**Magnetic welding tractor carriage for fillet seams**

**Who needs it, and why**
- Public shipyards and waterways workshops build and repair hulls, barges and lock gates. They buy by tender, and the lowest compliant bid wins.
- Long fillets between a level base plate and an upright plate are welded by hand today, and bead size varies with the welder.
- The carriage carries the yard's own MIG torch along the seam, for continuous or stitch welds.

**Volume and price**
- 500 a year.
- Tender price up to €2,000, works cost up to €800.

**Performance**
- Travel speed adjustable up to at least 900 mm/min.
- Carries a torch with its first metre of hose, 2 kg, and tows 8 kg of cable, also on oily plate.
- Torch position adjustable by at least 45 mm across and 45 mm in height; work angle 45° ± 8°; lead angle ± 8°.
- Gripped to the plate and released by one gloved hand, with no more than 80 N.

**Size and mass**
- 7.5 kg, carried in one hand.
- 300 × 240 × 280 mm when stowed.

**Must fit**
- Torch bodies of 16 to 22 mm.
- 220 V AC through the yards' GX20 three-pin leads; the welder's trigger through GX16 two-pin leads, as a dry contact of 1 A.

**Environment**
- Spatter and grinding dust. Plate beside the fresh bead reaches 350 °C.

**Safety**
- IEC 60204-1, with protective earth. Welding current must find no way to earth through the carriage.
- Stop ends travel and arc together. Nothing restarts when power returns, and nothing runs while the carriage is released from the plate.

**Service**
- Cleaning out grit and changing a wheel take hand tools only.

**Our shop**
- A small machine builder with machining, sheet-metal work, welding, assembly and electrical test. Regular suppliers do castings, mouldings, extrusions, forgings, gears, surface treatment, printed parts and circuit boards.

# The design

**How much grip the cable asks for**

Eight kilograms of cable dragged over plate at a friction of 0.6 pull back with 8 × 9.81 × 0.6 = 47 N. Rubber on oily steel gives perhaps 0.3. A carriage of 7.4 kg with a 2 kg torch presses down with 92 N and would slip at 28 N, so weight alone can't tow the cable. I want roughly 400 N more from the magnet.

An electromagnet switches easily, but it lets go when power fails and adds a supply and heat. Permanent magnets hold without power, and I release them by lifting them. Four neodymium blocks of 50 × 20 × 10 mm, poles alternating, sit under a steel yoke 5.5 mm above the plate. I estimate 390 N, still to be tested. Total load is then 482 N, and slip comes at 482 × 0.3 = 145 N. That counts only if every wheel drives. One driven axle would leave about 72 N, too close to 47 N once the guides drag, so a chain couples both axles.

The release lever turns a 40 mm crank that lifts the yoke by 10.4 mm. With the grip 245 mm from the pivot, the hand needs 390 × 38.6 / 245 = 61 N. A ball detent keeps the lever up until it is pushed back.

**Bearings in line, and a floor the flux can pass**

Folded steel would be cheap, but four bearing seats in thin sheet wouldn't stay in line. A die casting needs a tool that 500 pieces a year repay slowly, and its seats and deck would still be machined. I mill the chassis from 6061, with 10 mm walls at the bearings, a 7 mm roof over the magnet bay, and both seats of each axle bored in line. The axles drop in from below through slots, with their gears already keyed on.

The bottom cover is 0.91 mm stainless 304, so flux passes and grit stays out. It leaves 4.1 mm of ground clearance. On uneven plate two wheels may carry everything: 241 N each, 12.5 mm outside the axle's shoulder, gives 60 MPa in the 8 mm stub. The sharp shoulder can raise that 2.7 times, to 162 MPa, against a fatigue limit of about 240 MPa for stainless 303; the tyres' side force has still to be added.

**Turning the motor's corner**

A gearmotor 60 mm square can't lie in a chassis room 45 mm high. It stands on the deck inside the control box and drives the axle through an 18:36 bevel pair. The motor gives 15 W at 1,800 rpm through a 120:1 gearhead; at 1,513 rpm the wheels run at 1,513 / 240 × π × 50 = 990 mm/min. The gearhead's 3 N·m becomes 3 × 2 × 0.9 = 5.4 N·m at the axle, or 216 N at the tyres, against 47 N of towing. A current limit protects the gearhead.

At the pinion's mean radius of 7.7 mm, 3 N·m makes a tooth force of 390 N. I don't want that on the gearhead's shaft, so the pinion runs in two 6801 bearings in the motor mount, and the shaft only turns it.

**Staying on the seam**

A laid track would guide well but costs setting-up time on every seam. The upright plate is already there, so two rollers 230 mm apart run on it. The trailing arm is set 10 mm further out, which steers the carriage gently into the plate. The arms slide 75 mm and draw in for stowing. The rollers are C45 steel on brass sleeves, because plastic wouldn't live on plate at 350 °C.

**Aiming the torch**

Motorised slides would be convenient, but the price aim rules them out: the welder sets them once per seam. Each slide has two 8 mm rods, bronze bushes and an M8 screw, and moves 50 mm at 1.25 mm a turn. A 50 N load needs less than 0.1 N·m at the knob, friction at the collar included, and the thread holds itself. One saddle rides in both slides. The two bodies are cut from one extruded channel and share caps, end plates and nuts, again for cost.

The torch hangs 78 mm from the lying slide's rods, so its 20 N puts a couple of 1.6 N·m on them. At 26 mm spacing that is 60 N per rod, and 60 × 104 / 4 / 50 = 31 MPa at mid-span from this couple.

The clamp base turns on a plate through 10° each way about 45°. The lower jaw tilts 10° each way on one friction screw. The upper jaw swings open, and a swing bolt with a handwheel closes it on 16 to 22 mm torches without tools. The jaws are 7075, the clamp base 6061.

**Keeping two currents apart**

The carriage is earthed and the work carries welding current, so every metal bridge between them needs a break. A phenolic bush parts the slide post from its foot. Phenolic pads and washers part the roller brackets from their arms. The bare cover has only 4.1 mm of air under it, which steel dust on the magnets can bridge; it needs an insulating skin, which isn't in the model yet.

In the box, a bought 24 V, 26 W supply feeds one control board. The Stop button and a switch that the lowered magnet yoke holds closed lie in series in the feed of the run and trigger relays. Either one drops travel and arc together, and the run relay holds itself only while fed. Pressed by the raised yoke instead, the switch would act only over the last 1.5 mm of the 10.4 mm lift, and a lever held halfway wouldn't stop the carriage. So a finger on the yoke presses it in by 1.5 mm while the magnet is down, and it opens within the first 1.5 mm of lift. It sits on the front wall of the magnet bay, and silicone holds its leads to the walls. Mains leads run in their own clips, with a loop that lets the panel lift off. Most signal leads rise along the side walls. A hook on the lever's folding support takes the hose's weight off the torch.

**Building and opening it**

The rocker and its blocks go under the deck first, then the yoke without magnets, its switch, the axles, the chain and its shoe, and the wheels. Next come the box, motor, boards and panel. The magnets go in last before the cover, when all steel near them is fast. Heat shield, guides, slides and cable support follow. Sheet parts are laser-cut and folded, and round parts turned, so little tooling is tied up at this volume. For cleaning, four screws free the bottom cover. Each wheel comes off its key after one screw; on the seam side the guide arms are drawn out and the heat shield is taken off first.

Box, board carrier, lever, cable support and torch plate would weigh 1.3 kg in steel and bring the carriage to 8.2 kg. They are aluminium and weigh 1.3 × 2.7 / 7.85 = 0.45 kg. The lever is 7075, which yields at about 500 MPa. A pull of 150 N at the grip, 231 mm from where the lever leaves the deck, bends its 22 × 6.35 mm section with 35 N·m, or 68 MPa. When the carriage is carried, the hand is 44 mm to the lever's side, and 7.4 × 9.81 × 0.044 = 3.2 N·m across the flat adds 22 MPa.

**Check against the brief**

- Speed: met by calculation, 990 mm/min against 900.
- Torch load and towing on oily plate: 145 N of grip against 47 N. To be tested, as the magnet's pull is an estimate.
- Torch adjustment: 50 mm across, 50 mm in height and 10° either side on both angles, against 45 mm and 8°. Met, except for a long straight torch in the one pose named below.
- Torch bodies of 16 to 22 mm: met, with the jaw at 9° to 29° of its 55°.
- Grip and release force: 61 N against 80 N, to be tested with the magnet.
- Mass: open. The calculation gives 7.4 kg against 7.5 kg, but without the wiring, the cover's insulating skin and the feelers named below. These have 0.1 kg between them, so the mass has to be confirmed on the scales; above 7.5 kg the chassis must lose metal.
- Stowed size: met with the magnet down, at about 286 × 236 × 275 mm against 300 × 240 × 280 mm. With the lever up the grip stands at 294 mm, 14 mm too high, so the carriage must be stowed with the lever down.
- Supply and sockets: met, with 220 V input, a GX20 three-pin inlet and a GX16 two-pin socket of 5 A for 1 A.
- Heat at the rollers and the seam-side tyres: to be tested.
- Spatter and grinding dust: cover, slot seal and heat shield are drawn, their effect is untested.
- IEC 60204-1, insulation, Stop and restart: provided for except under the cover, to be tested.
- Release interlock: open. By layout the switch opens within the first 1.5 mm of the 10.4 mm lift, but not if its plunger jams. To be tested.
- Hand-tool service: met for cleaning and wheels.
- Works cost: not costed; €800, and €2,000 for the tender, have still to be checked. Hand slides, the shared channel and bought drive parts serve it.

Some weak spots remain. Stopping at the open end of a plate is missed: nothing senses it, so the operator must stop there or clamp on a block. As the carriage could fall on someone, a sprung feeler ahead of the wheels at each end, insulated from the carriage, must open the Stop circuit there. How it rides over tacks and butt seams, at what drop it trips and how its leads reach the box have still to be worked out. There is no brake beyond the gearhead's friction. A long straight torch can meet the grip with both slides right out and a steep work angle. Whether the yards use one is a question for the buyer, still unanswered; if so, the grip must move. The pinion's bearings are bonded in, so they are replaced with their mount. The raised magnet still pulls a little, an estimated 30 N. Only the magnet switch's own spring opens it when the yoke lifts, so a plunger jammed by grit would leave it closed. After each cleaning the operator tries it: with the lever up, the run button must start nothing. Before release, a switch that the rocker forces open must replace it.

The model that follows doesn't have the feelers, the cover's insulating skin or the forced-open switch yet, and they hold up its release.

design.py (build123d, millimetres) builds the pieces and their assembly, and ends with product, the parts list, where each made piece names the folder of its shop programs. Part 1 of 4:

FILE: design.py
"""Magnetic fillet-welding carriage. X is travel, +Y the weld side, Z up; the origin lies on the floor between the wheels."""
from functools import cache
from math import acos, atan, atan2, cos, degrees, hypot, pi, radians, sin, sqrt, tan

from build123d import *


# ---- Standard sizes
PITCH = {2.5: 0.45, 3: 0.5, 4: 0.7, 5: 0.8, 6: 1, 8: 1.25, 10: 1.5}
CORE = {2.5: 2.05, 3: 2.5, 4: 3.3, 5: 4.2, 6: 5, 8: 6.8, 10: 8.5}
CLEAR = {2.5: 2.9, 3: 3.4, 4: 4.5, 5: 5.5, 6: 6.6, 8: 8.5}
SOCKET_HEAD = {3: 5.5, 4: 7, 5: 8.5, 6: 10, 8: 13}
KEY_SIZE = {3: 2.5, 4: 3, 5: 4, 6: 5, 8: 6}
COUNTERBORE = {3: 6, 4: 7.5, 5: 9.5}
COUNTERSINK = 2.24  # times the thread, ISO 10642
PAN_HEAD = {2.2: (4, 1.6), 2.5: (5, 2.1), 2.9: (5.5, 2.4), 3: (5.6, 2.4), 4: (8, 3.1)}
FLATS = {4: 7, 6: 10, 8: 13}
WASHER = {4: (4.3, 9, 0.8), 6: (6.4, 12, 1.6), 8: (8.4, 16, 1.6)}
LEAD_IN = 0.5
PLAY = 0.05  # running fits, off the shaft
PRESS = 0.02  # seats of bearings and dowels, reamed or bored under size
TIGHT = 0.01  # journals in inner rings, ground over size
BOND = 0.02  # seats for retaining compound, bored over size
SPRING_WASHER, SPLIT_WASHER = (5.3, 11, 1.2), (6.1, 11.8, 1.6)  # DIN 6796 M5, DIN 127 M6
LARGE_WASHER = {5: (5.3, 15, 1.2), 6: (6.4, 18, 1.6)}  # ISO 7093
SHEET, PLATE, BAR_T, LEVER_T, YOKE_T = 1.21, 3.04, 4.76, 6.35, 7.94  # stock thicknesses
BEND_R = 1.5

# ---- Running gear
WHEEL_D, WHEEL_W, RIM_D, TYRE_R = 50, 20, 39, 2
DISH_D, DISH_DEPTH, HUB_BOSS_D, HUB_WASHER = 35, 6, 14, (4.3, 14, 1.5)
WHEELBASE, TRACK = 145.5, 71  # half the track, measured to the wheels' outer faces
AXLE_X, AXLE_Z = WHEELBASE / 2, WHEEL_D / 2
AXLE_D, STUB_D, HUB_IN, HUB_SEAT, AXLE_END = 10, 8, 49, TRACK - DISH_DEPTH, TRACK - DISH_DEPTH - 0.5
# Each wheel screw draws hub, inner ring, spacer and gear against the axle's collar; the stub's shoulder stays clear of the hub
AXLE_SHOULDER, AXLE_TAP, AXLE_COLLAR_D, GEAR_IN, GEAR_OUT, AXLE_SPACER = HUB_IN - 0.5, 8, 13, 17.5, 32, (10.2, 14)
KEY, KEY_L, KEY_Y, KEY_DEPTH = 2, 10, 55.5, 1.2  # DIN 6885 A 2 x 2
KEYWAY_R = STUB_D / 2 + KEY - KEY_DEPTH + 0.2
GEAR_KEY, GEAR_KEY_L, GEAR_KEY_Y, GEAR_KEY_DEPTH = 3, 12, (GEAR_IN + GEAR_OUT) / 2, 1.8  # DIN 6885 A 3 x 3
BEARING_D, BEARING_W, SNAP_RING = 26, 8, 2  # 6000-2RS-NR
BEARING_IN = HUB_IN - BEARING_W
MODULE, PINION_TEETH, BEVEL_TEETH, BEVEL_FACE, GEAR_HUB_D = 1, 18, 36, 6, 20
CHAIN_PITCH, SPROCKET_TEETH, CHAIN_SPAN, SPROCKET_T, LINK_R = 6.35, 14, 23, 2.8, 2.8  # ANSI 25 chain
CHAIN_PIN_D, RIVET_REACH, CLIP_REACH = 2.3, 3.9, 4.8  # from the chain's middle, over its rivets and over its connecting link
CHAIN_Y, SPROCKET_R = GEAR_OUT - SPROCKET_T / 2, CHAIN_PITCH / 2 / sin(pi / SPROCKET_TEETH)
# The shoe lifts the lower run until a new chain is taut, and goes on by SHOE_TRAVEL as it wears
CHAIN_SLACK = 2 * CHAIN_SPAN * CHAIN_PITCH - 2 * WHEELBASE
CHAIN_LIFT = sqrt(CHAIN_SLACK / 2 * (WHEELBASE - CHAIN_PITCH + CHAIN_SLACK / 2))
SHOE_L, SHOE_FOOT, SHOE_FLANGE, SHOE_RAMP, SHOE_SCREW_X, SHOE_SCREW_Z, SHOE_TRAVEL = 28, 7.5, (2.3, 6), (6, 1.2), 7, 12, 10
SHOE_TOP, SHOE_Y = AXLE_Z - SPROCKET_R + CHAIN_LIFT - LINK_R, CHAIN_Y - CLIP_REACH - 0.5

# ---- Chassis
HALF_L, DECK_Z, DECK_T, BELLY_Z, SKIRT_Z = 110, 57, 5, 5, 19
TUNNEL, REAR_Y, POST_X = 47, 73, 100
SKIRT_X, NOTCH_X = (-36, 46), (-36, 40)
BULGE_X, BULGE_Y = -47, -63
ROOM_X, ROOM_Y, ROOF_Z, BAY_X, BAY_Y = 92.5, 37, 50, (-43, 42), -59
CUTTER_R, SMALL_R = 6.5, 2.5
LEVER_SLOT, LEVER_SLOT_Z = (-31.5, -22, -66, -27), 40
SEAL_SEAT, SEAL_T, SEAL_WINDOW, SEAL_GRIP = (-33, -20.5, -69.5, -23), 1.5, (-57.5, -33), 0.4
AXLE_SLOT, RING_ROOM, SHOE_SLOT, SHOE_SINK = 10.5, (31, 0.3), 5, (9.5, 5)
BELLY_CHAMFER = 0.8  # room for the cover's bends
COVER_T, COVER_LIP, COVER_SCREW_Y, COVER_SCREW_Z, COVER_PLAY, COVER_R, COVER_TAB = 0.91, 17, 30, 12, 0.2, 1, 14
SHIELD_Z, SHIELD_END = (6, 56.8), 109
SHIELD_SCREWS = [(-22, TUNNEL, 42), (26, TUNNEL, 42), (-105, REAR_Y, 12), (105, REAR_Y, 12)]

# ---- Gearmotor: 2GN face, 60 square, shaft 8 x 32 with a flat of 7 x 12, four holes on a 70 circle
MOTOR_W, GEARHEAD_H, MOTOR_FLANGE, MOTOR_H, ENCODER_D, ENCODER_H = 60, 36, 7, 101, 28, 10
MOTOR_Y, SHAFT_Y, SHAFT_D, SHAFT_L, SHAFT_FLAT, PILOT_D, PILOT_H = 0, -10, 8, 32, (1, 12), 24, 3
MOTOR_HOLES = [(i * 35 * cos(pi / 4), j * 35 * cos(pi / 4)) for i in (-1, 1) for j in (-1, 1)]
# Its mount carries the pinion in two 6801 bearings, so that the gearhead gives torque only
MOUNT_T, SPIGOT_D, SPIGOT_L, MOUNT_LIP_D, PILOT_ROOM = 8, 26, 12, 19, PILOT_D + 0.5
PINION_BEARING, PINION_BACK, PINION_SPACER = (12, 21, 5), 20.5, (12.1, 14.5, 4)  # the back is the mounting distance, above the axle
MOTOR_Z, PINION_TOP = DECK_Z + MOUNT_T, PINION_BACK + 2 * PINION_BEARING[2] + PINION_SPACER[2]

# ---- Magnet and its release
LEVER_X, PIVOT_Y, PIVOT_Z, LEVER_SWING = -30, -40, 41, 15
RELEASE_D, JOURNAL_D, ROCKER_BACK, ROCKER_Z, NOSE_R, END_PLAY = 14, 10, -16, (-9, 7.5), 6.5, 0.1
LEVER_FOOT, LEVER_SCREW_Y, LEVER_PLAY = (-15, 11), (-11, -2, 7), 0.3  # from the pivot
PILLOW_X, PILLOW_T, PILLOW_SCREW_Y, PILLOW_BUSH_D = (-38, 33), 8, (-50, -20), 12
TONGUE_Y, TONGUE_H = (-37, -24), 1  # the groove in the roof that keeps both blocks in line
CRANK_X, CRANK_R, CRANK_DROOP, CRANK_PIN_D, CRANK_PIN_L, CRANK_PIN_SEAT = -5.5, 40, 15, 8, 22, 14
CRANK_PIN_Y, CRANK_PIN_Z = PIVOT_Y + CRANK_R * cos(radians(CRANK_DROOP)), PIVOT_Z - CRANK_R * sin(radians(CRANK_DROOP))
NOSE_Y = CRANK_PIN_Y + NOSE_R
LIFT = CRANK_R * (sin(radians(CRANK_DROOP)) + sin(radians(LEVER_SWING - CRANK_DROOP)))
# With the magnet up, a pin in the crank's nose has passed a sprung ball by DETENT_PAST: it holds 3.2 N m against the magnet's 1.5
DETENT_X, DETENT_R, DETENT_PIN, DETENT_SEAT, DETENT_PAST, DETENT_GAP = -28, 52, (4, 20), 10, 3.3, 0.5
PLUNGER_D, PLUNGER_L, BALL_D, BALL_STROKE = 10, 19, 6, 2
MAGNET, MAGNET_X, MAGNET_Y, MAGNET_Z, MAGNET_HOLE_Y, MAGNET_SINK = (20, 50, 10), (-34.5, -11.5, 11.5, 34.5), -3, 5.5, 15, 1
YOKE_L, YOKE_W, YOKE_Z = 94, 50, MAGNET_Z + MAGNET[2] - MAGNET_SINK
GUIDE_X, GUIDE_Y, GUIDE_D, GUIDE_BUSH_D, EAR_R = 53, -5, 8, 11, 8
BOSS_D, BOSS_Z, BOSS_SEAT, BUFFER, GUIDE_COLLAR_T = 13, 43.5, 2, (GUIDE_D, 14, 2), 3
LIFTER_T, LIFTER_Y, LIFTER_H, LIFTER_SLOT, LIFTER_SCREW_Y = 10, (-14, 12.5), 16, 8, (-10, 8.5)
# While the magnet is down, a finger of the yoke presses a sealed switch on the bay's front wall; its plunger's reach and stroke count from the line of its screws
MICRO, MICRO_HOLES, MICRO_REACH, MICRO_STROKE, MICRO_PRESSED = (18.5, 8.5, 5.3), (-6.5, 6.5), 7.2, 2.1, 1.5
FINGER_X, FINGER_Y, FINGER_SINK = (11, 19), (-58, -28), 3
MICRO_X, MICRO_Z = sum(FINGER_X) / 2, YOKE_Z + FINGER_SINK + MICRO_PRESSED - MICRO_REACH
LEAD_BUSH, LEAD_HOLE = (3.2, 4.8, 8, 6.4), (-44.65, -34.5)  # where its leads pass the deck

# ---- Lever, grip and cable support
GRIP_Y, GRIP_Z, LEVER_TOP_R = 63, 263, 9
LEVER_FRONT = [(-58.5, 60), (-49.5, 124), (-26, 172)]
LEVER_REAR = [(-36.5, 60), (-28, 124), (-6, 172)]
GRIP_D, GRIP_NECK_D, GRIP_L, GRIP_TAPER = 23, 18, 82, 24
SUPPORT_Y, SUPPORT_Z, SUPPORT_LEAN, SUPPORT_SPAN, SUPPORT_W, SUPPORT_END = 28, 224, 5.5, 145, 18, 11
SUPPORT_SLOT, SUPPORT_SWING = 136.5, 180
SUPPORT_RISE = SUPPORT_SPAN - (SUPPORT_W + LARGE_WASHER[6][1]) / 2 - 0.5
ARM_SPAN, HOOK_R, HOOK_WIRE, HOOK_SWEEP, HORN_SWEEP, EYE_W, HOOK_LEG, HOOK_DROOP = 78, 16, 4, 180, 30, 9, 1.5, 12
HOOK_WASHER = (5.3, 10, 0.6)  # DIN 6797 M5

# ---- Control box
BOX_X, BOX_W, BOX_Y, BOX_FRONT_Z, BOX_SLOPE, PANEL_T, PANEL_W = -76, 80, 77, 198, 4, 1.52, 79
PANEL_L = 2 * BOX_Y / cos(radians(BOX_SLOPE))
FLANGE, FOOT_FLANGE, MOTOR_FLANGE_W, LAP, HATCH_V = 10, 21, 6.5, 12, (55, 122)
FLOOR_Z, RELIEF = DECK_Z + SHEET, 1.2
PAN_FLANGES = [(FOOT_FLANGE, 3.5, 3.5), (LAP, 0.5, 3.5), (FLANGE, 0.5, 0.5), (FLANGE, 3.5, 0.5)]  # foot, back, top, front: width and each end's set-back
BOX_SCREWS = [(BOX_X + i * 25, y) for i in (-1, 1) for y in (-42, 42)]
PANEL_SCREW_U, TOP_SCREW_V, FRONT_SCREW_Z, TAPPING_CORE = 33.5, (50, 147), (67, 161.5), 2.3
BUTTONS = [(-17.5, 22), (17.5, 22)]  # run, stop
KNOBS = [(-17.5, 56), (-17.5, 97)]  # speed, stitch
TOGGLES = [(17.5, 57), (17.5, 95), (17.5, 132)]  # direction, weld, power
DISPLAY_AT, DISPLAY, DISPLAY_SCREW_V, SPACER_H = (-16, 131), (22.5, 14, 7.2), 11.5, 8
LENS = (27, 30, 1)
SWITCH_HOLE, POT_HOLE, TOGGLE_LEAN = 12, 7, 15
TICKS, TICK_SWEEP, TICK_R, TICK_W, TICK_DEPTH = 11, 270, (10.5, 13), 0.2, 0.3
FUSE_Z, TRIGGER_Z, MAINS_Z, FUSE_WASHER = 159, 134, 101, (12.2, 18, 1)
TRIGGER_SOCKET, MAINS_SOCKET = (16, 30, 12, 2), (19, 35, 14.2, 3)  # GX16-2 and GX20-3: barrel, flange, screw radius, pins
NAMEPLATE, NAMEPLATE_Z, NAMEPLATE_R = (60, 25, 0.46), 74.5, 5
SOCKET_FLANGE_T, SOCKET_SCREW_ANGLES, SOCKET_CORE = 1.5, (15, 135, 255), 1.8
SUPPLY, SUPPLY_Z, SUPPLY_SCREW_Z, SUPPLY_TAP = (51, 28, 78), 78, (87, 142), 4  # RS-25 case
CARRIER_Y, CARRIER_FOOT, CARRIER_W, CARRIER_TOP = -32, 17, 54, 148
CARRIER_SCREWS = [(BOX_X + i * 8, -42) for i in (-1, 1)]
BOARD, BOARD_T, BOARD_Z, BOARD_HOLES = (54, 80), 1.6, 107, [(i * 23, j * 36) for i in (-1, 1) for j in (-1, 1)]
STANDOFF_D, STANDOFF_H = 4.2, 7
DISPLAY_BOARD = (-11.5, 21, -17, 17)  # about the display's middle
LUG_T, LUG_L, BARREL_D, BARREL_H, LOCK_WASHER = 0.8, 8, 3.4, 8, (4.3, 8, 0.5)
EARTH_PITCH, EARTH_Y, STUD_Z, SUPPLY_EARTH_Y = 11, -65, 68.5, 42
BOX_EARTH, PANEL_EARTH = (EARTH_Y + LUG_L, STUD_Z), (EARTH_PITCH, STUD_Z)
DECK_EARTHS = [(BOX_X + i * EARTH_PITCH, EARTH_Y) for i in (-1, 0, 1)] + [(BOX_X - LUG_L, SUPPLY_EARTH_Y)]  # for box, inlet, panel and supply
PLUG_PITCH, PLUG_W, PLUG_H, PLUG_U, DISPLAY_PLUG_U = 2.5, 5.75, 9.8, 22, 16.5  # JST XH
PLUGS = {"encoder": (4, -PLUG_U, 25), "supply": (2, 0.5 - PLUG_U, 13.5), "display": (4, -PLUG_U, 2), "stitch": (3, -PLUG_U, -11.5), "speed": (3, -PLUG_U, -23.5),
         "motor": (2, PLUG_U, 27), "direction": (3, PLUG_U, 15), "switches": (6, PLUG_U, -8),
         "trigger": (5, 0, 13.5), "magnet": (2, PLUG_U, -28.5)}  # ways and place on the control board
# Three plugs fit no other header: the supply's, a JST VH; the welder's trigger's, of five ways; and that of run, stop and weld switch, of six
VH_PITCH, VH_BODY, VH_LATCH = 3.96, (7.9, 8.5, 16.5), (5.5, 2, 7)  # B2P-VH with VHR-2N; the latch's width, reach and foot
VH_HOLE, VH_PIN_OFFSET, VH_WIRE = 1.7, 0.55, 1.8  # its leads are AWG 20
PLUG_TURNS = {name: -90 if name == "supply" else 90 * (ways > 2) for name, (ways, _, _) in PLUGS.items()}  # the latch faces the board's middle
LEAD_WAYS = {**{name: (name, range(1, ways + 1)) for name, (ways, _, _) in PLUGS.items()}, "trigger": ("trigger", (2, 4)),
             "run": ("switches", (1, 2)), "stop": ("switches", (3, 4)), "weld": ("switches", (5, 6))}  # each lead's plug and its ways there
TERMINALS, TERMINAL_PITCH = ("plus", "minus", "earth", "neutral", "live"), 7.62
WIRE, MAINS_WIRE, EARTH_WIRE, MICRO_WIRE, RIBBON = 1.6, 2.6, 2, 1.3, 1
# Live and neutral lie side by side in P-clips on weld studs: up the front, along the middle of the top, and on the inner wall
P_CLIP, P_CLIP_REACH, WELD_STUD = (5.4, 0.9, 7), 8.1, (3, 8)  # bore, strap and width; from the stud to the bore
FRONT_CLIP, TOP_CLIP_U, TOP_CLIP_V, WALL_CLIP, SERVICE_LOOP = (21, 128), 2, (38.5, 76), (46, 140), (65, 95)
# The signal leads rise in a clip on each side wall
LOOM_CLIP, LOOM_BASE, LOOM_Y, LOOM_Z, PLUG_EXIT_Y, VH_EXIT_Y, LANE_PITCH = (10, 0.9, 7), 16, -60, 156, -56, -68, 1.7

# ---- Cross slide. A slide's own frame: Z along its screw toward the knob, X toward its open side
SLIDE_W, SLIDE_T, OPEN_X, CHANNEL_W, CHANNEL_DEPTH, SLIDE_EDGE_R = 60, 27, 9.5, 42, 19, 2.5
CROSS_L, HEIGHT_L, CAP_T, END_T, TRAVEL = 104, 89, 13, 4, 50
CROSS_AT, HEIGHT_AT = (97.5, -60, 115), (77.5, -13, 161)
CROSS_BACK, HEIGHT_DOWN = 20, 6  # travel left toward the operator and toward the deck
SLIDE_SCREWS = [(OPEN_X - SLIDE_T / 2 + i * 8, j * 25) for i in (-1, 1) for j in (-1, 1)]
CROSS_HOLES, HEIGHT_HOLES, GIB_X = (20, 52.5, 85), (18, 45, 72), 3
ROD_D, ROD_Y, ROD_SEAT, ROD_OVER, ROD_FLOAT, ROD_BUSH_D, ROD_BUSH_L = 8, 13, 2.5, 6, 0.3, 10, 12
LEAD_D, COLLAR_D, COLLAR_T, CAP_RECESS_D, CAP_RECESS, TIP_D, NUT_D, NUT_L = 8, 12, 2.7, 15, 4, 5, 12, 16
THREAD_RUN_OUT, CENTRE_DEPTH = 2, 2  # thread's end below the cap, centre hole in the tip
NUT_SINK = 4  # keeps the nut off the thread's end when the saddle meets the cap
FLAT_W, FLAT_DEPTH = 7, 0.6  # for the knob's set screw
SADDLE_W, SADDLE_DEPTH = 41, 18.8
STAR_D, STAR_LOBES, STAR_H, STAR_NECK_D, STAR_NECK_H, STAR_CAP_D, STAR_BORE, STAR_SET = 43, 5, 31, 22, 16, 15, 13, 7
SWIVEL_X, SWIVEL_Y, RING_R, FOOT_H, TAIL_X, TAIL_Y, SLIT_X = 109, -15, 19, 18, 12, 37, (-4, -0.5)
FOOT_X, FOOT_Y, FOOT_SCREWS, PINCH_Y = -19, (-27, 45), [(-12, -21), (-12, 39)], 22.5
POST_D, INSULATOR_D, INSULATOR_FLANGE = 16, 24, (26, 1.5)
POST_HEAD = CROSS_AT[2] - SLIDE_W / 2 - DECK_Z - FOOT_H - INSULATOR_FLANGE[1]
POST_SCREWS = [(-10, -18), (-10, 18)]

# ---- Torch holder. The clamp's own frame: X from the plate toward the handwheel, Z down the torch
PLATE_Z, PLATE_H, PLATE_FRONT, PLATE_HEAD_R, PLATE_SLOT_Y = 118, 40, -61, 23, (-43, 12)
PLATE_SCREWS = [(HEIGHT_AT[1] + i * 14, PLATE_Z + j * 10) for i in (-1, 1) for j in (-1, 1)]
CLAMP_Y, CLAMP_Z, WORK_ANGLE, WORK_SWING, LOCK_R = 55, 107, 45, 10, 15
CLAMP_OFF, JAW_T, LEAD_X, LEAD_SWING = 33, 24, -20.5, 10
LUG_HALF, LUG_R, CHEEK_OUT, CHEEK_HALF, CHEEK_END, JAW_BACK, BASE_HALF = 11, 5.2, 18, 6, 5, -14, 21
FRICTION_D, FRICTION_HOLE, FRICTION_WASHER = 6, 6.1, (6.4, 11, 1.6)
BASE_FACE = LEAD_X - CHEEK_END * cos(radians(LEAD_SWING)) - CHEEK_HALF * sin(radians(LEAD_SWING))
HINGE, HINGE_LUG_R, HINGE_LUG_T, BOLT_PIVOT, JAW_PIN_D = (9.5, -13.5), 5, 8, (-9.5, 17.5), 3
JAW_Y, HINGE_SHELF, PIVOT_HOLE, JAW_PIN_BORE = (-19, 22), 6.6, 5.3, 1.8
LUG_FLOOR, TANG_FLOOR, BOLT_FLOOR = HINGE[1] + HINGE_LUG_R + 0.8, BOLT_PIVOT[1] - 4.7, BOLT_PIVOT[1] - 2.8  # of the slots in the jaws
TORCH_D, TORCH_AT, TORCH_OPEN = 22, (3.2, 2.8), 29  # the largest torch, its place and the jaw's angle on it; 16 opens it by 9
SEAT_WAYS, TOOTH_PITCH, NOTCH_DEPTH, NOTCH_R, LIP_Y = (203, 27), 38, 2.5, 1.7, 13
JAW_OPEN, BOLT_SWING = 55, (-6.5, 121)
CROWN_R, CROWN_SWEEP = 10, 40  # of the washer's seat on the upper jaw
BOLT_LEAN, BOLT_L, BOLT_TANG, TANG_T, BOLT_SEAT = 17, 52, 8.5, 4.8, 15
HANDWHEEL_D, HANDWHEEL_T, HANDWHEEL_HUB = 40, 8, (18, 10)

# ---- Guides. A guide's own frame: on the chassis end at the arm's height, X outward
ARM, ARM_Z, ARM_Y, ARM_TRAVEL, ARM_PLAY = 10, 43, (-72, 77.5), 75, 0.2
HOLDER_Y, HOLDER_T, HOLDER_H = (29, 75), 19, 27
HOLDER_SCREWS = [(y, z) for y in (34, 70) for z in (-9.3, 9.3)]
WING_Y, WING_D, GROOVE_W, GROOVE_DEPTH = 46, 5, 5.5, 2
TRAIL = 10  # the trailing arm stands further out, which steers the carriage against the upright plate
ARM_X = (ARM + ARM_PLAY) / 2
# A phenolic pad and washer part each bracket from its arm, so that no welding current finds the mains earth through the rollers
PAD, PAD_LIP, PAD_TONGUE, PAD_WASHER = (14, 18, 2), 1.8, 4, (5.3, 18, 1.5)
BRACKET_W, BRACKET_Z, BRACKET_END, BRACKET_SLOT, BRACKET_SLOT_Z, BRACKET_BEND_R = 27, (20, 69), 112, 8.5, (37, 59), 3
BRACKET_Y = ARM_Y[1] + PAD[2]
ROLLER_Y, ROLLER_D, ROLLER_T, SLEEVE_D, SLEEVE_BORE, SLEEVE_FLANGE = 103, 34, 9, 10, 6.2, (14, 1)
HOOD_L, HOOD_W, HOOD_DROP, HOOD_LOBE_R = 39, 26, 10, 15

X, Y, Z = Vector(1, 0, 0), Vector(0, 1, 0), Vector(0, 0, 1)
ON_FLOOR = (Align.CENTER, Align.CENTER, Align.MIN)
CUT = Mode.SUBTRACT


# ---- Sketches and features
def outline(*corners):
    """A polygon through (x, y) or (x, y, corner radius)."""
    p, turns = [Vector(*c[:2]) for c in corners], []
    for k, corner in enumerate(corners):
        u, v = (p[k - 1] - p[k]).normalized(), (p[(k + 1) % len(p)] - p[k]).normalized()
        r, half = corner[2] if len(corner) > 2 else 0, radians(u.get_angle(v)) / 2
        turns.append([p[k] + u * r / tan(half), p[k] + (u + v).normalized() * r * (1 / sin(half) - 1), p[k] + v * r / tan(half)] if r else [p[k]])
    with BuildSketch(mode=Mode.PRIVATE) as shape:
        with BuildLine():
            for turn, after in zip(turns, turns[1:] + turns[:1]):
                if len(turn) > 1:
                    ThreePointArc(*turn)
                if (after[0] - turn[-1]).length > 1e-6:
                    Line(turn[-1], after[0])
        make_face()
    return shape.sketch


def oblong(x0, x1, y0, y1, r=0):
    return outline((x0, y0, r), (x1, y0, r), (x1, y1, r), (x0, y1, r))


def strip(points, thick, radius):
    """Section of a bent sheet: points run along one face, and the metal lies to their left."""
    p = [Vector(*q) for q in points]
    ways = [(b - a).normalized() for a, b in zip(p, p[1:])]
    near, far = [], []
    for q, u, v in zip(p, ways[:1] + ways, ways + ways[-1:]):
        turn = u.cross(v).Z
        across = q + Z.cross(u + v) * (thick / (1 + u.dot(v)))
        bent = abs(turn) > 1e-6
        near.append((q.X, q.Y, bent * (radius + thick * (turn > 0))))
        far.append((across.X, across.Y, bent * (radius + thick * (turn < 0))))
    return outline(*near, *far[::-1])


def prism(sketch, start, end, plane=Plane.XY, mode=Mode.ADD):
    extrude(plane.offset(start) * sketch, end - start, dir=plane.z_dir, mode=mode)


def turned(*profile, mode=Mode.ADD):
    """Revolves (radius, z) corners about Z."""
    revolve(Plane.XZ * outline(*profile), Axis.Z, mode=mode)


def rod(d, start, end, at=(0, 0), plane=Plane.XY, mode=Mode.ADD):
    with Locations(plane * Pos(*at, start)):
        Cylinder(d / 2, end - start, align=ON_FLOOR, mode=mode)


def holes(points, way, d, depth, mouth=0):
    """Holes from each point along way; mouth is the diameter of a 90 degree chamfer or countersink."""
    with Locations(*[Plane(origin=p, z_dir=way) for p in points]):
        Cylinder(d / 2, depth, align=ON_FLOOR, mode=CUT)
        if mouth:
            Cone(mouth / 2, d / 2, (mouth - d) / 2, align=ON_FLOOR, mode=CUT)


def tapped(points, way, d, depth):
    """Blind threads, drilled three pitches deeper."""
    holes(points, way, d, depth)
    holes(points, way, CORE[d], depth + 3 * PITCH[d])


def counterbored(points, way, d, seat, depth):
    holes(points, way, COUNTERBORE[d], seat)
    holes(points, way, CLEAR[d], depth)


def countersunk(points, way, d, depth):
    holes(points, way, CLEAR[d], depth, mouth=COUNTERSINK * d)


def dowel_seat(point, way, d, depth):
    """Reamed blind, with the drill's point under it."""
    holes([point], way, d - PRESS, depth)
    with Locations(facing(Vector(point) + way * depth, way)):
        Cone(d / 2 - 0.1, 0, 0.3 * (d - 0.2), align=ON_FLOOR, mode=CUT)


def sleeve_profile(bore, d, start, end, c=0.3):
    r, s = bore / 2, d / 2
    return (r + c, start), (s - c, start), (s, start + c), (s, end - c), (s - c, end), (r + c, end), (r, end - c), (r, start + c)


def polar(r, angle, about=(0, 0)):
    return about[0] + r * cos(radians(angle)), about[1] + r * sin(radians(angle))


def facing(point, way, spin=0):
    """The place of a fastener whose head looks along way."""
    return Plane(origin=point, z_dir=way).location * Rot(0, 0, spin)


# ---- Chassis
@cache
def make_chassis():
    r, under = CUTTER_R, DECK_Z - DECK_T
    rear = [(HALF_L, -TUNNEL), (HALF_L, REAR_Y), (POST_X, REAR_Y), (POST_X, TUNNEL, r), (-POST_X, TUNNEL, r), (-POST_X, REAR_Y),
            (-HALF_L, REAR_Y), (-HALF_L, -TUNNEL), (BULGE_X, -TUNNEL, r), (BULGE_X, BULGE_Y, 2)]
    with BuildPart() as chassis:
        prism(outline(*rear, (SKIRT_X[1], BULGE_Y), (SKIRT_X[1], -TUNNEL, r)), BELLY_Z, SKIRT_Z)
        prism(outline(*rear, (SKIRT_X[0], BULGE_Y, r), (SKIRT_X[0], -TRACK), (SKIRT_X[1], -TRACK, 2), (SKIRT_X[1], -TUNNEL, r)), SKIRT_Z, under)
        prism(outline((-HALF_L, -TRACK, 2), (HALF_L, -TRACK, 2), (HALF_L, REAR_Y), (NOTCH_X[1], REAR_Y, 2), (NOTCH_X[1], TUNNEL, SMALL_R),
                      (NOTCH_X[0], TUNNEL, SMALL_R), (NOTCH_X[0], REAR_Y, 2), (-HALF_L, REAR_Y)), under, DECK_Z)
        # Room for axles, chain and magnet
        prism(outline((-ROOM_X, -ROOM_Y, r), (BAY_X[0], -ROOM_Y, 3), (BAY_X[0], BAY_Y, r), (BAY_X[1], BAY_Y, r), (BAY_X[1], -ROOM_Y, 3),
                      (ROOM_X, -ROOM_Y, r), (ROOM_X, ROOM_Y, r), (-ROOM_X, ROOM_Y, r)), BELLY_Z, ROOF_Z, mode=CUT)
        chamfer(chassis.edges().group_by(Axis.Z)[0], BELLY_CHAMFER)
        prism(oblong(PILLOW_X[0] - 3 - r, PILLOW_X[1] + 3 + r, *TONGUE_Y, r), ROOF_Z, ROOF_Z + TONGUE_H, mode=CUT)
        prism(oblong(*LEVER_SLOT, SMALL_R), LEVER_SLOT_Z, DECK_Z, mode=CUT)
        prism(oblong(*SEAL_SEAT, SMALL_R), DECK_Z - SEAL_T, DECK_Z, mode=CUT)
        # Bearing seats N7, in line; each axle drops in from below with its gears on. The snap rings on the operator's side
        # lie on the wall and set the bevel mesh, and the other two stand clear of theirs
        for side, room in ((-1, 0), (1, RING_ROOM[1])):
            holes([(x, side * (TUNNEL - room), AXLE_Z) for x in (-AXLE_X, AXLE_X)], Y * -side, BEARING_D - PRESS, TUNNEL - ROOM_Y, mouth=BEARING_D + 2 * LEAD_IN)
            holes([(side * AXLE_X, TUNNEL, AXLE_Z)], -Y, *RING_ROOM)
            prism(oblong(side * AXLE_X - AXLE_SLOT / 2, side * AXLE_X + AXLE_SLOT / 2, -TUNNEL, TUNNEL), BELLY_Z, AXLE_Z, mode=CUT)
        # Slots of the chain shoe, behind the heat shield
        for x in (-SHOE_SCREW_X, SHOE_SCREW_X):
            for width, depth in ((SHOE_SLOT, TUNNEL - ROOM_Y), SHOE_SINK):
                w = width / 2
                prism(oblong(x - w, x + w, SHOE_SCREW_Z - w, SHOE_SCREW_Z + SHOE_TRAVEL + w, w), -TUNNEL, depth - TUNNEL, Plane.XZ, CUT)
        # Bosses and seats of the magnet's guide pins
        for x in (-GUIDE_X, GUIDE_X):
            rod(BOSS_D, BOSS_Z, ROOF_Z, (x, GUIDE_Y))
            holes([(x, GUIDE_Y, BOSS_Z)], Z, GUIDE_D, BOSS_SEAT)
            holes([(x, GUIDE_Y, DECK_Z)], -Z, 4, DECK_Z - BOSS_Z)
        roof = DECK_Z - ROOF_Z
        holes([(-AXLE_X, SHAFT_Y, DECK_Z)], -Z, SPIGOT_D, roof, mouth=SPIGOT_D + 2 * LEAD_IN)
        holes([(x - AXLE_X, y + MOTOR_Y, DECK_Z) for x, y in MOTOR_HOLES if x > 0], -Z, 4, roof)
        tapped([(x - AXLE_X, y + MOTOR_Y, DECK_Z) for x, y in MOTOR_HOLES if x < 0], -Z, 4, 11)
        holes([(*p, DECK_Z) for p in DECK_EARTHS[:3]], -Z, 4, DECK_T)
        holes([(*LEAD_HOLE, DECK_Z)], -Z, LEAD_BUSH[1], roof)
        holes([(MICRO_X + x, BULGE_Y, MICRO_Z) for x in MICRO_HOLES], Y, CLEAR[3], BAY_Y - BULGE_Y)
        countersunk([(x, y, DECK_Z) for x in PILLOW_X for y in PILLOW_SCREW_Y], -Z, 4, roof)
        tapped([(x, y, DECK_Z) for x, y in BOX_SCREWS + CARRIER_SCREWS + DECK_EARTHS[3:]], -Z, 4, 9)
        tapped([(SWIVEL_X + x, SWIVEL_Y + y, DECK_Z) for x, y in FOOT_SCREWS], -Z, 5, 12)
        for side in (-1, 1):
            tapped([(side * HALF_L, y, ARM_Z + z) for y, z in HOLDER_SCREWS if y < TUNNEL], X * -side, 3, 8)
            holes([(side * HALF_L, y, ARM_Z + z) for y, z in HOLDER_SCREWS if y > TUNNEL and z < 0], X * -side, 3, HALF_L - POST_X)
            tapped([(side * HALF_L, y, ARM_Z + z) for y, z in HOLDER_SCREWS if y > TUNNEL and z > 0], X * -side, 3, 7)
            tapped([(side * HALF_L, y, COVER_SCREW_Z) for y in (-COVER_SCREW_Y, COVER_SCREW_Y)], X * -side, 3, 7)
        holes(SHIELD_SCREWS[:2], -Y, 4, TUNNEL - ROOM_Y)
        tapped(SHIELD_SCREWS[2:], -Y, 4, 9)
    return chassis.part


@cache
def make_bottom_cover():
    """Non-magnetic, so that the flux reaches the work; it keeps spatter off chain and magnet, and its tabs shut the axle slots."""
    end, side, low = HALF_L + COVER_PLAY + COVER_T, TUNNEL + COVER_PLAY + COVER_T, BELLY_Z - COVER_T
    edge, slot = side - COVER_T - COVER_R, CLEAR[3] / 2
    with BuildPart() as cover:
        prism(strip([(-end, COVER_LIP), (-end, low), (end, low), (end, COVER_LIP)], COVER_T, COVER_R), -edge, edge, Plane.XZ)
        prism(outline((BULGE_X, -edge), (BULGE_X, BULGE_Y, 2), (SKIRT_X[1], BULGE_Y, 2), (SKIRT_X[1], -edge)), low, BELLY_Z)
        for x in (-AXLE_X, AXLE_X):
            prism(strip([(-side, AXLE_Z), (-side, low), (side, low), (side, AXLE_Z)], COVER_T, COVER_R), x - COVER_TAB / 2, x + COVER_TAB / 2, Plane.YZ)
            rod(RING_ROOM[0] - 1, -side, side, (x, AXLE_Z), Plane.XZ, CUT)
        for y in (-COVER_SCREW_Y, COVER_SCREW_Y):
            prism(oblong(y - slot, y + slot, COVER_SCREW_Z - slot - 0.5, COVER_SCREW_Z + slot + 0.5, slot), -end, end, Plane.YZ, CUT)
    return cover.part


@cache
def make_slot_seal():
    """Silicone sheet, glued into the deck. Its side lips wipe the lever, and its front lip folds as the lever swings."""
    left, right = LEVER_X + SEAL_GRIP, LEVER_X + LEVER_T - SEAL_GRIP
    with BuildPart() as seal:
        prism(oblong(*SEAL_SEAT, SMALL_R), 0, SEAL_T)
        prism(oblong(left, right, *SEAL_WINDOW), 0, SEAL_T, mode=CUT)
        for x in (left, right - 0.5):
            prism(oblong(x, x + 0.5, LEVER_SLOT[2] + 1, SEAL_WINDOW[0]), 0, SEAL_T, mode=CUT)
    return seal.part


@cache
def make_heat_shield():
    left, right = NOTCH_X[0] + 0.3, NOTCH_X[1] - 0.3
    with BuildPart() as shield:
        prism(strip([(-SHIELD_END, REAR_Y), (left, REAR_Y), (left, TUNNEL), (right, TUNNEL), (right, REAR_Y), (SHIELD_END, REAR_Y)], SHEET, BEND_R), *SHIELD_Z)
        holes(SHIELD_SCREWS, Y, CLEAR[4], SHEET)
    return shield.part


# ---- Running gear
def key_plan(width, length):
    return oblong(-width / 2, width / 2, -length / 2, length / 2, width / 2)


def keyed_bore(start, end):
    rod(AXLE_D, start, end, mode=CUT)
    prism(oblong(0, AXLE_D / 2 + GEAR_KEY - GEAR_KEY_DEPTH + 0.2, -GEAR_KEY / 2, GEAR_KEY / 2), start, end, mode=CUT)


@cache
def make_axle():
    """Along Z; the keyways look toward +X."""
    collar, r, s, c, shoulder = AXLE_COLLAR_D / 2, (AXLE_D + TIGHT) / 2, (STUB_D - 0.02) / 2, LEAD_IN, AXLE_SHOULDER
    half = [(collar, GEAR_IN), (r, GEAR_IN), (r, shoulder - c), (r - c, shoulder), (s, shoulder), (s, AXLE_END - c), (s - c, AXLE_END), (0, AXLE_END)]
    with BuildPart() as axle:
        turned(*[(q, -z) for q, z in half[::-1]], *half)
        for side in (-1, 1):
            prism(Pos(0, side * GEAR_KEY_Y) * key_plan(GEAR_KEY, GEAR_KEY_L), AXLE_D / 2 - GEAR_KEY_DEPTH, collar, Plane.YZ, CUT)
            prism(Pos(0, side * KEY_Y) * key_plan(KEY, KEY_L), STUB_D / 2 - KEY_DEPTH, collar, Plane.YZ, CUT)
            tapped([(0, 0, side * AXLE_END)], Z * -side, 4, AXLE_TAP)
    return axle.part


@cache
def make_axle_spacer(length):
    with BuildPart() as spacer:
        turned(*sleeve_profile(*AXLE_SPACER, 0, length))
    return spacer.part


@cache
def make_wheel_hub():
    """Z is measured from the middle of the axle."""
    b, boss, rim, inner = STUB_D / 2, HUB_BOSS_D / 2, RIM_D / 2, TRACK - WHEEL_W
    with BuildPart() as hub:
        turned((b + 0.3, HUB_IN), (boss, HUB_IN), (boss, inner), (rim, inner), (rim, TRACK), (DISH_D / 2, TRACK), (DISH_D / 2 - 1.5, HUB_SEAT),
               (b, HUB_SEAT), (b, HUB_IN + 0.3))
        prism(oblong(0, KEYWAY_R, -KEY / 2, KEY / 2), HUB_IN, HUB_SEAT, mode=CUT)
    return hub.part


@cache
def make_tyre():
    with BuildPart() as tyre:
        turned((RIM_D / 2, TRACK - WHEEL_W), (WHEEL_D / 2, TRACK - WHEEL_W, TYRE_R), (WHEEL_D / 2, TRACK, TYRE_R), (RIM_D / 2, TRACK))
    return tyre.part


@cache
def make_key(width, length):
    with BuildPart() as key:
        prism(key_plan(width, length), 0, width, Plane.YZ)
    return key.part


@cache
def make_bearing_outer():
    with BuildPart() as ring:
        turned(*sleeve_profile(15.4, BEARING_D, 0, BEARING_W))
        turned((BEARING_D / 2, BEARING_W - SNAP_RING), (14.6, BEARING_W - SNAP_RING), (14.6, BEARING_W - 1.3), (BEARING_D / 2, BEARING_W - 1.3))
    return ring.part


def bevel_gear(teeth, mate, front, *hub):
    """Straight bevel gear with its apex at the origin; hub runs from the back of the teeth to the axis."""
    cone, far = atan(teeth / mate), MODULE * hypot(teeth, mate) / 2
    along, out = Vector(sin(cone), 0, cos(cone)), Vector(cos(cone), 0, -sin(cone))
    pitch_r, near = far * tan(cone), 1 - BEVEL_FACE / far
    base_r, involute = pitch_r * cos(radians(20)), lambda a: tan(a) - a

    def flank(r):
        half = (pi * MODULE / 4 + 0.025) / pitch_r + involute(acos(min(base_r / r, 1))) - involute(radians(20))
        return r * cos(half) - pitch_r, r * sin(half)

    def corner(height, scale=1):
        p = (along * far + out * height * MODULE) * scale
        return p.X, p.Z

    side = [flank(pitch_r + MODULE * h) for h in (-1.25, -0.6, -0.3, 0, 0.3, 0.6, 0.9, 1.3)]
    toe, heel = corner(-1.7, near), corner(-2)
    turned((0, front), (toe[0], front), corner(1, near), corner(1), heel, (hub[0][0], heel[1]), *hub)
    ends = [Plane(origin=along * far * s, x_dir=out, z_dir=along) * outline(*[(u * s, v * s) for u, v in side], *[(u * s, -v * s) for u, v in side[::-1]])
            for s in (near - 0.05, 1.05)]
    gap = loft(ends, ruled=True, mode=Mode.PRIVATE)
    with PolarLocations(0, teeth):
        add(gap, mode=CUT)


@cache
def make_bevel_wheel():
    front, back = GEAR_IN + SHAFT_Y, GEAR_OUT + SHAFT_Y
    with BuildPart() as wheel:
        bevel_gear(BEVEL_TEETH, PINION_TEETH, front, (GEAR_HUB_D / 2, back), (0, back))
        keyed_bore(front, back)
    return wheel.part


@cache
def make_bevel_pinion():
    """Its hub is the journal of its bearings. The gearhead's shaft slides in and drives by its flat."""
    r, end, bore = (PINION_BEARING[0] + TIGHT) / 2, PINION_TOP + 1, SHAFT_D + 0.02
    with BuildPart() as pinion:
        bevel_gear(PINION_TEETH, BEVEL_TEETH, 13.2, (r + 1, PINION_BACK), (r, PINION_BACK), (r, end - LEAD_IN), (r - LEAD_IN, end), (0, end))
        holes([(0, 0, end)], -Z, bore, end - (MOTOR_Z - SHAFT_L + SHAFT_FLAT[1] - AXLE_Z) + 0.5, mouth=bore + 2 * LEAD_IN)
        with BuildSketch():
            Circle(bore / 2)
            add(oblong(bore / 2 - SHAFT_FLAT[0], bore, -bore, bore), mode=CUT)
        extrude(amount=end, mode=CUT)
    return pinion.part


@cache
def make_motor_mount():
    """Stands on the deck at z = 0, about the pinion. The pinion slides in from below with its bearings on, up to the lip, and is bonded.
    The gearhead is centred by its shaft in the pinion, so its boss has room."""
    half, off, r, seat = MOTOR_W / 2, MOTOR_Y - SHAFT_Y, (SPIGOT_D - PLAY) / 2, PINION_BEARING[1]
    with BuildPart() as mount:
        prism(oblong(-half, half, off - half, off + half, 5), 0, MOUNT_T)
        turned((0, -SPIGOT_L), (r - LEAD_IN, -SPIGOT_L), (r, LEAD_IN - SPIGOT_L), (r, 0), (0, 0))
        holes([(0, 0, -SPIGOT_L)], Z, seat + BOND, SPIGOT_L + AXLE_Z + PINION_TOP - DECK_Z, mouth=seat + 2 * LEAD_IN)
        holes([(0, 0, MOUNT_T)], -Z, PILOT_ROOM, PILOT_H + 0.2, mouth=PILOT_ROOM + 2 * LEAD_IN)
        rod(MOUNT_LIP_D, 0, MOUNT_T, mode=CUT)
        holes([(x, y + off, 0) for x, y in MOTOR_HOLES], Z, CLEAR[4], MOUNT_T)
    return mount.part


@cache
def make_bearing_spacer():
    """Between the inner rings of the pinion's bearings."""
    b, r, length, c = PINION_SPACER[0] / 2, PINION_SPACER[1] / 2, PINION_SPACER[2], 0.2
    with BuildPart() as spacer:
        turned((b, 0), (r - c, 0), (r, c), (r, length - c), (r - c, length), (b, length))
    return spacer.part


@cache
def make_sprocket():
    """The teeth lie about z = 0, and the hub reaches down to the axle's collar."""
    half = SPROCKET_T / 2
    with BuildPart() as sprocket:
        rod(2 * SPROCKET_R + 3, -half, half)
        gap = outline((SPROCKET_R - 3.3, 0, 1.65), (SPROCKET_R + 2, -3.06), (SPROCKET_R + 2, 3.06))
        for k in range(SPROCKET_TEETH):
            prism(Rot(0, 0, k * 360 / SPROCKET_TEETH) * gap, -half, half, mode=CUT)
        rod(GEAR_HUB_D, GEAR_IN - CHAIN_Y, -half)
        keyed_bore(GEAR_IN - CHAIN_Y, half)
    return sprocket.part


@cache
def make_chain():
    """The rollers are spread evenly over each straight"""
    links, crown = CHAIN_SPAN // 2, CHAIN_PITCH / 2
    half = [(crown + (AXLE_X - crown) * k / links, CHAIN_LIFT * (1 - k / links) - SPROCKET_R) for k in range(links)]
    half += [polar(SPROCKET_R, k * 360 / SPROCKET_TEETH - 90, (AXLE_X, 0)) for k in range(SPROCKET_TEETH // 2)]
    half += [(AXLE_X - WHEELBASE * k / CHAIN_SPAN, SPROCKET_R) for k in range(links + 1)]
    pins = half + [(-x, y) for x, y in half]

    def band(r):
        return SlotCenterToCenter(WHEELBASE, 2 * r, mode=Mode.PRIVATE) - outline((-AXLE_X, -r), (AXLE_X, -r), (crown, CHAIN_LIFT - r), (-crown, CHAIN_LIFT - r))

    with BuildPart() as chain:
        with BuildSketch(Plane.XY.offset(1.6), Plane.XY.offset(-3.2)):
            add(band(SPROCKET_R + 2))
            add(band(SPROCKET_R - 2), mode=CUT)
            with Locations(*pins):
                Circle(LINK_R)
        extrude(amount=1.6)
        with Locations(*pins):
            Cylinder(1.65, 3.2)
            Cylinder(CHAIN_PIN_D / 2, 2 * RIVET_REACH)
        # Connecting link with its clip, where it comes nearest to the shoe's flange
        prism(Pos(0, CHAIN_LIFT - SPROCKET_R) * oblong(-crown - 2.4, crown + 2.4, -2.4, 2.4, 2.4), 3.2, RIVET_REACH + 0.2)
        for x in (-crown, crown):
            rod(CHAIN_PIN_D, 0, CLIP_REACH, (x, CHAIN_LIFT - SPROCKET_R))
    return chain.part


@cache
def make_chain_shoe():
    """Drawn in the (x, z) plane, with the wall at Z = 0. Brass, so that the magnets leave it be; its flange keeps the chain off them.
    The flange stands clear of the connecting link, and a ramp at each end leads a swaying chain in."""
    half, width, (thick, high), (ramp, fall) = SHOE_L / 2, ROOM_Y - SHOE_Y, SHOE_FLANGE, SHOE_RAMP
    ends, tip = SHOE_TOP - (half - 4) * tan(radians(10)), half + ramp
    with BuildPart() as shoe:
        prism(outline((-half, SHOE_FOOT), (half, SHOE_FOOT), (half, ends, 2), (4, SHOE_TOP, 8), (-4, SHOE_TOP, 8), (-half, ends, 2)), 0, width)
        prism(outline((-tip, SHOE_FOOT), (tip, SHOE_FOOT), (tip, SHOE_TOP + high, 3), (-tip, SHOE_TOP + high, 3)), width, width + thick)
        for side in (-1, 1):
            prism(outline((side * half, width), (side * tip, width), (side * tip, width + fall)), -SHOE_TOP - high, -SHOE_FOOT, Plane.XZ, CUT)
        holes([(x, SHOE_SCREW_Z, 0) for x in (-SHOE_SCREW_X, SHOE_SCREW_X)], Z, 4, width + thick)
    return shoe.part


@cache
def make_gearmotor():
    """The mounting face is z = 0."""
    half, top = MOTOR_W / 2, GEARHEAD_H + MOTOR_FLANGE
    with BuildPart() as motor:
        prism(oblong(-half, half, -half, half, 5), 0, top)
        turned((0, top), (half - 0.5, top), (half - 0.5, MOTOR_H, 3), (ENCODER_D / 2, MOTOR_H), (ENCODER_D / 2, MOTOR_H + ENCODER_H, 2), (0, MOTOR_H + ENCODER_H))
        rod(PILOT_D - 0.04, -PILOT_H, 0, (0, SHAFT_Y - MOTOR_Y))
        rod(SHAFT_D + PLAY, -PILOT_H, 20, (0, SHAFT_Y - MOTOR_Y), mode=CUT)
        holes([(x, y, 0) for x, y in MOTOR_HOLES], Z, CLEAR[4], top)
    return motor.part

@cache
def make_motor_shaft():
    with BuildPart() as shaft:
        turned((0, -SHAFT_L), (SHAFT_D / 2 - LEAD_IN, -SHAFT_L), (SHAFT_D / 2, LEAD_IN - SHAFT_L), (SHAFT_D / 2, 20), (0, 20))
        prism(oblong(SHAFT_D / 2 - SHAFT_FLAT[0], SHAFT_D, -SHAFT_D, SHAFT_D), -SHAFT_L, SHAFT_FLAT[1] - SHAFT_L, mode=CUT)
    return shaft.part


# ---- Magnet and its release
DETENT = Vector(DETENT_R, CRANK_PIN_Z - PIVOT_Z - DETENT_PAST).rotate(Axis.Z, LEVER_SWING)  # the ball's (y, z) from the pivot
BLOCK_TOP, BLOCK_FRONT = ROOF_Z - PIVOT_Z, PILLOW_SCREW_Y[0] - 4 - PIVOT_Y


def bearing_block(*underside):
    """Drawn in the (y, z) plane about the rocker's axis; underside runs from the bush to the block's back."""
    half = PILLOW_T / 2
    prism(outline((BLOCK_FRONT, BLOCK_TOP), (BLOCK_FRONT, -9, 2), (7, -9, 2), *underside, (underside[-1][0], BLOCK_TOP)), -half, half)
    prism(oblong(TONGUE_Y[0] + PLAY - PIVOT_Y, TONGUE_Y[1] - PLAY - PIVOT_Y, BLOCK_TOP, BLOCK_TOP + TONGUE_H - 0.2), -half, half)
    holes([(0, 0, half)], -Z, PILLOW_BUSH_D, PILLOW_T, mouth=PILLOW_BUSH_D + 2 * LEAD_IN)
    tapped([(y - PIVOT_Y, BLOCK_TOP, 0) for y in PILLOW_SCREW_Y], -Y, 4, 11)


@cache
def make_pillow_block():
    with BuildPart() as block:
        bearing_block((14, -2, 8), (PILLOW_SCREW_Y[1] + 4 - PIVOT_Y, -2, 2))
    return block.part


@cache
def make_detent_block():
    """The pillow block on the lever's side reaches back to carry the ball plunger."""
    with BuildPart() as block:
        bearing_block((11, -7, 8), (DETENT.X + PLUNGER_D - 1, -7, 4))
        rod(PLUNGER_D, -PILLOW_T, PILLOW_T, (DETENT.X, DETENT.Y), mode=CUT)
    return block.part


@cache
def make_magnet_switch():
    """Its screws lie on the X axis, and its plunger looks toward -Y."""
    length, height, thick = MICRO
    with BuildPart() as switch:
        prism(oblong(-length / 2, length / 2, -height / 2, height / 2, 1), 0, thick)
        holes([(x, 0, 0) for x in MICRO_HOLES], Z, 3.3, thick)
        holes([(0, -height / 2, thick / 2)], Y, 2 + PLAY, height / 2 + 0.5)
    return switch.part


@cache
def make_detent_plunger():
    """Its nose is z = 0."""
    with BuildPart() as plunger:
        turned(*shank(PLUNGER_D, PLUNGER_L), (PLUNGER_D / 2, -1), (PLUNGER_D / 2 - 1, 0), (0, 0))
        rod(BALL_D + 0.1, -BALL_D - 1, 0, mode=CUT)
        prism(oblong(-0.8, 0.8, -PLUNGER_D, PLUNGER_D), -PLUNGER_L, 2 - PLUNGER_L, mode=CUT)
    return plunger.part


@cache
def make_detent_ball():
    with BuildPart() as ball:
        Sphere(BALL_D / 2)
    return ball.part


@cache
def make_release_rocker():
    """Shaft and crank in one, along Z at the carriage's x. The lever stands in its groove on three screws."""
    r, j, c, (low, high) = RELEASE_D / 2, (JOURNAL_D - PLAY) / 2, LEAD_IN, ROCKER_Z
    start, end = PILLOW_X[0] - PILLOW_T / 2, PILLOW_X[1] + PILLOW_T / 2
    left, right, (pin_y, pin_z) = start + PILLOW_T + END_PLAY, end - PILLOW_T - END_PLAY, polar(CRANK_R, -CRANK_DROOP)
    nose = [(pin_y - 2, pin_z - NOSE_R, 7), (pin_y + NOSE_R, pin_z - NOSE_R, 3), (pin_y + NOSE_R, pin_z + NOSE_R, 3)]
    with BuildPart() as rocker:
        prism(outline((ROCKER_BACK, high, 2), (ROCKER_BACK, low, 2), (LEVER_FOOT[1] + 1.5, low, 7), *nose, (4, high, 5)), left, CRANK_X)
        turned((0, start), (j - c, start), (j, start + c), (j, left), (r, left), (r, right), (j, right), (j, end - c), (j - c, end), (0, end))
        prism(oblong(ROCKER_BACK, CRANK_R, 0, high), LEVER_X - LEVER_PLAY / 2, LEVER_X + LEVER_T + LEVER_PLAY / 2, mode=CUT)
        counterbored([(y, low, LEVER_X + LEVER_T / 2) for y in LEVER_SCREW_Y], Y, 4, 4, -low)
        dowel_seat((pin_y, pin_z, CRANK_X), -Z, CRANK_PIN_D, CRANK_PIN_SEAT)
        dowel_seat((pin_y + NOSE_R, pin_z, DETENT_X), -X, DETENT_PIN[0], DETENT_SEAT)
    return rocker.part


@cache
def make_lifter():
    """Drawn in the (y, z) plane, standing on the yoke. The floor of its slot keeps the crank pin in."""
    slot_z, half, face = CRANK_PIN_Z - YOKE_Z - YOKE_T, CRANK_PIN_D / 2 + PLAY, LIFTER_T / 2
    with BuildPart() as lifter:
        prism(outline((LIFTER_Y[0], 0), (LIFTER_Y[1], 0), (LIFTER_Y[1], LIFTER_H, 2), (LIFTER_Y[0], LIFTER_H, 2)), -face, face)
        prism(oblong(CRANK_PIN_Y - half - 0.5, PIVOT_Y + CRANK_R + half + 0.5, slot_z - half, slot_z + half, half), -face, LIFTER_SLOT - face, mode=CUT)
        tapped([(y, 0, 0) for y in LIFTER_SCREW_Y], Y, 4, 8)
    return lifter.part


MAGNET_SCREWS = [(x, MAGNET_Y + j * MAGNET_HOLE_Y) for x in MAGNET_X for j in (-1, 1)]


@cache
def make_yoke():
    """Each magnet lies in a channel; the middle rib leaves room for the lifter's screws."""
    half, ends = MAGNET[0] / 2 + 0.2, (MAGNET_Y - YOKE_W / 2, MAGNET_Y + YOKE_W / 2)
    with BuildPart() as yoke:
        with BuildSketch():
            with Locations((0, MAGNET_Y)):
                RectangleRounded(YOKE_L, YOKE_W, 2)
            with Locations((0, GUIDE_Y)):
                SlotCenterToCenter(2 * GUIDE_X, 2 * EAR_R)
            add(oblong(*FINGER_X, FINGER_Y[0], MAGNET_Y))
        extrude(amount=YOKE_T)
        for x in MAGNET_X:
            prism(oblong(x - half, x + half, *ends), 0, MAGNET_SINK, mode=CUT)
        prism(oblong(MAGNET_X[1], MAGNET_X[2], LIFTER_SCREW_Y[0] - 7, LIFTER_SCREW_Y[1] + 7), 0, MAGNET_SINK, mode=CUT)
        prism(oblong(*FINGER_X, *FINGER_Y), 0, FINGER_SINK, mode=CUT)
        holes([(x, GUIDE_Y, YOKE_T) for x in (-GUIDE_X, GUIDE_X)], -Z, GUIDE_BUSH_D, YOKE_T)
        holes([(x, y, 0) for x, y in MAGNET_SCREWS], Z, 4, YOKE_T)
        countersunk([(0, y, MAGNET_SINK) for y in LIFTER_SCREW_Y], Z, 4, YOKE_T)
    return yoke.part


@cache
def make_magnet():
    """Sold with north or with south at the countersinks, and marked so; the two kinds face the work in turn."""
    with BuildPart() as magnet:
        Box(*MAGNET, align=ON_FLOOR)
        countersunk([(0, y, 0) for y in (-MAGNET_HOLE_Y, MAGNET_HOLE_Y)], Z, 4, MAGNET[2])
    return magnet.part


@cache
def make_guide_bush():
    """Pressed into the yoke; its top meets the boss under the deck when the magnet is up."""
    b, r, top = GUIDE_D / 2, (GUIDE_BUSH_D + 0.03) / 2, BOSS_Z - LIFT - YOKE_Z
    with BuildPart() as bush:
        turned((b, 0), (r - 0.3, 0), (r, 0.3), (r, YOKE_T), (r + 1, YOKE_T), (r + 1, top - 0.3), (r + 0.7, top), (b + 0.3, top), (b, top - 0.3))
    return bush.part


@cache
def make_guide_pin():
    """Hangs from its seat under the deck; its collar carries the buffer on which the yoke lands."""
    b, r, collar, top = CLEAR[4] / 2, (GUIDE_D - 2 * PLAY) / 2, BUFFER[1] / 2, BOSS_Z + BOSS_SEAT - YOKE_Z + BUFFER[2]
    with BuildPart() as pin:
        turned((b, -GUIDE_COLLAR_T), (collar - 0.5, -GUIDE_COLLAR_T), (collar, 0.5 - GUIDE_COLLAR_T), (collar, 0), (r, 0), (r, top - LEAD_IN), (r - LEAD_IN, top), (b, top))
    return pin.part


# ---- Lever and cable support, drawn in the (y, z) plane
@cache
def make_lever():
    front, rear = ([(y - PIVOT_Y, z - PIVOT_Z) for y, z in edge] for edge in (LEVER_FRONT, LEVER_REAR))
    top = (GRIP_Y - PIVOT_Y, GRIP_Z - PIVOT_Z)
    lean = degrees(atan2(top[1] - front[2][1], top[0] - (front[2][0] + rear[2][0]) / 2))
    with BuildPart() as lever:
        with BuildSketch():
            with BuildLine():
                Polyline(rear[0], (LEVER_FOOT[1], 10), (LEVER_FOOT[1], 0), (LEVER_FOOT[0], 0), front[0])
                ThreePointArc(*front)
                Line(front[2], polar(LEVER_TOP_R, lean + 90, top))
                ThreePointArc(*[polar(LEVER_TOP_R, lean + a, top) for a in (90, 0, -90)])
                Line(polar(LEVER_TOP_R, lean - 90, top), rear[2])
                ThreePointArc(*rear)
            make_face()
        extrude(amount=LEVER_T)
        holes([(*top, 0)], Z, CLEAR[8], LEVER_T)
        holes([(SUPPORT_Y - PIVOT_Y, SUPPORT_Z - PIVOT_Z, 0)], Z, 6, LEVER_T)
        tapped([(y, 0, LEVER_T / 2) for y in LEVER_SCREW_Y], Y, 4, 8.5)
    return lever.part


@cache
def make_grip():
    with BuildPart() as grip:
        turned((4.1, 0), (GRIP_NECK_D / 2, 0), (GRIP_D / 2, GRIP_TAPER, 120), (GRIP_D / 2, GRIP_L, 1.2), (4.1, GRIP_L))
    return grip.part


@cache
def make_support_bar():
    """Hangs down from its upper bolt at the origin. The elbow's screw lies flush, so that it swings over the lever."""
    half, slot = SUPPORT_W / 2, CLEAR[6] / 2
    with BuildPart() as bar:
        prism(oblong(-half, half, -SUPPORT_SPAN - SUPPORT_END, SUPPORT_END, 4), 0, BAR_T)
        prism(oblong(-slot, slot, -SUPPORT_SLOT, 3, slot), 0, BAR_T, mode=CUT)
        countersunk([(0, -SUPPORT_SPAN, 0)], Z, 6, BAR_T)
    return bar.part


@cache
def make_support_arm():
    with BuildPart() as arm:
        with BuildSketch():
            with Locations((-ARM_SPAN / 2, 0)):
                SlotCenterToCenter(ARM_SPAN, SUPPORT_W)
        extrude(amount=BAR_T)
        holes([(0, 0, 0)], Z, CLEAR[6], BAR_T)
        holes([(-ARM_SPAN, 0, 0)], Z, 5, BAR_T)
    return arm.part


@cache
def make_hook_eye():
    with BuildPart() as eye:
        prism(oblong(-EYE_W / 2, EYE_W / 2, -EYE_W / 2, EYE_W / 2, 1), 0, BAR_T)
        holes([(0, 0, 0)], Z, PIVOT_HOLE, BAR_T)
    return eye.part


@cache
def make_hook(angle):
    """Rod that leaves the eye along +X and curls toward +Y."""
    with BuildPart() as hook:
        with BuildLine() as path:
            Line((0, 0), (HOOK_LEG, 0))
            curl = JernArc((HOOK_LEG, 0), (1, 0), HOOK_R, angle)
            Line(curl @ 1, curl @ 1 + (curl % 1) * HOOK_LEG)
        with BuildSketch(Plane.YZ):
            Circle(HOOK_WIRE / 2)
        sweep(path=path.line)
    return hook.part


# ---- Control box, about the middle of its width
TOP = Plane(origin=(0, -BOX_Y, BOX_FRONT_Z), x_dir=X, z_dir=(0, -sin(radians(BOX_SLOPE)), cos(radians(BOX_SLOPE))))
FRONT = Plane.XZ.offset(BOX_Y)
TOP_SCREWS = [(i * PANEL_SCREW_U, v) for i in (-1, 1) for v in TOP_SCREW_V]
FRONT_SCREWS = [(i * PANEL_SCREW_U, z) for i in (-1, 1) for z in FRONT_SCREW_Z]
DISPLAY_SCREWS = [(DISPLAY_AT[0], DISPLAY_AT[1] + j * DISPLAY_SCREW_V) for j in (-1, 1)]
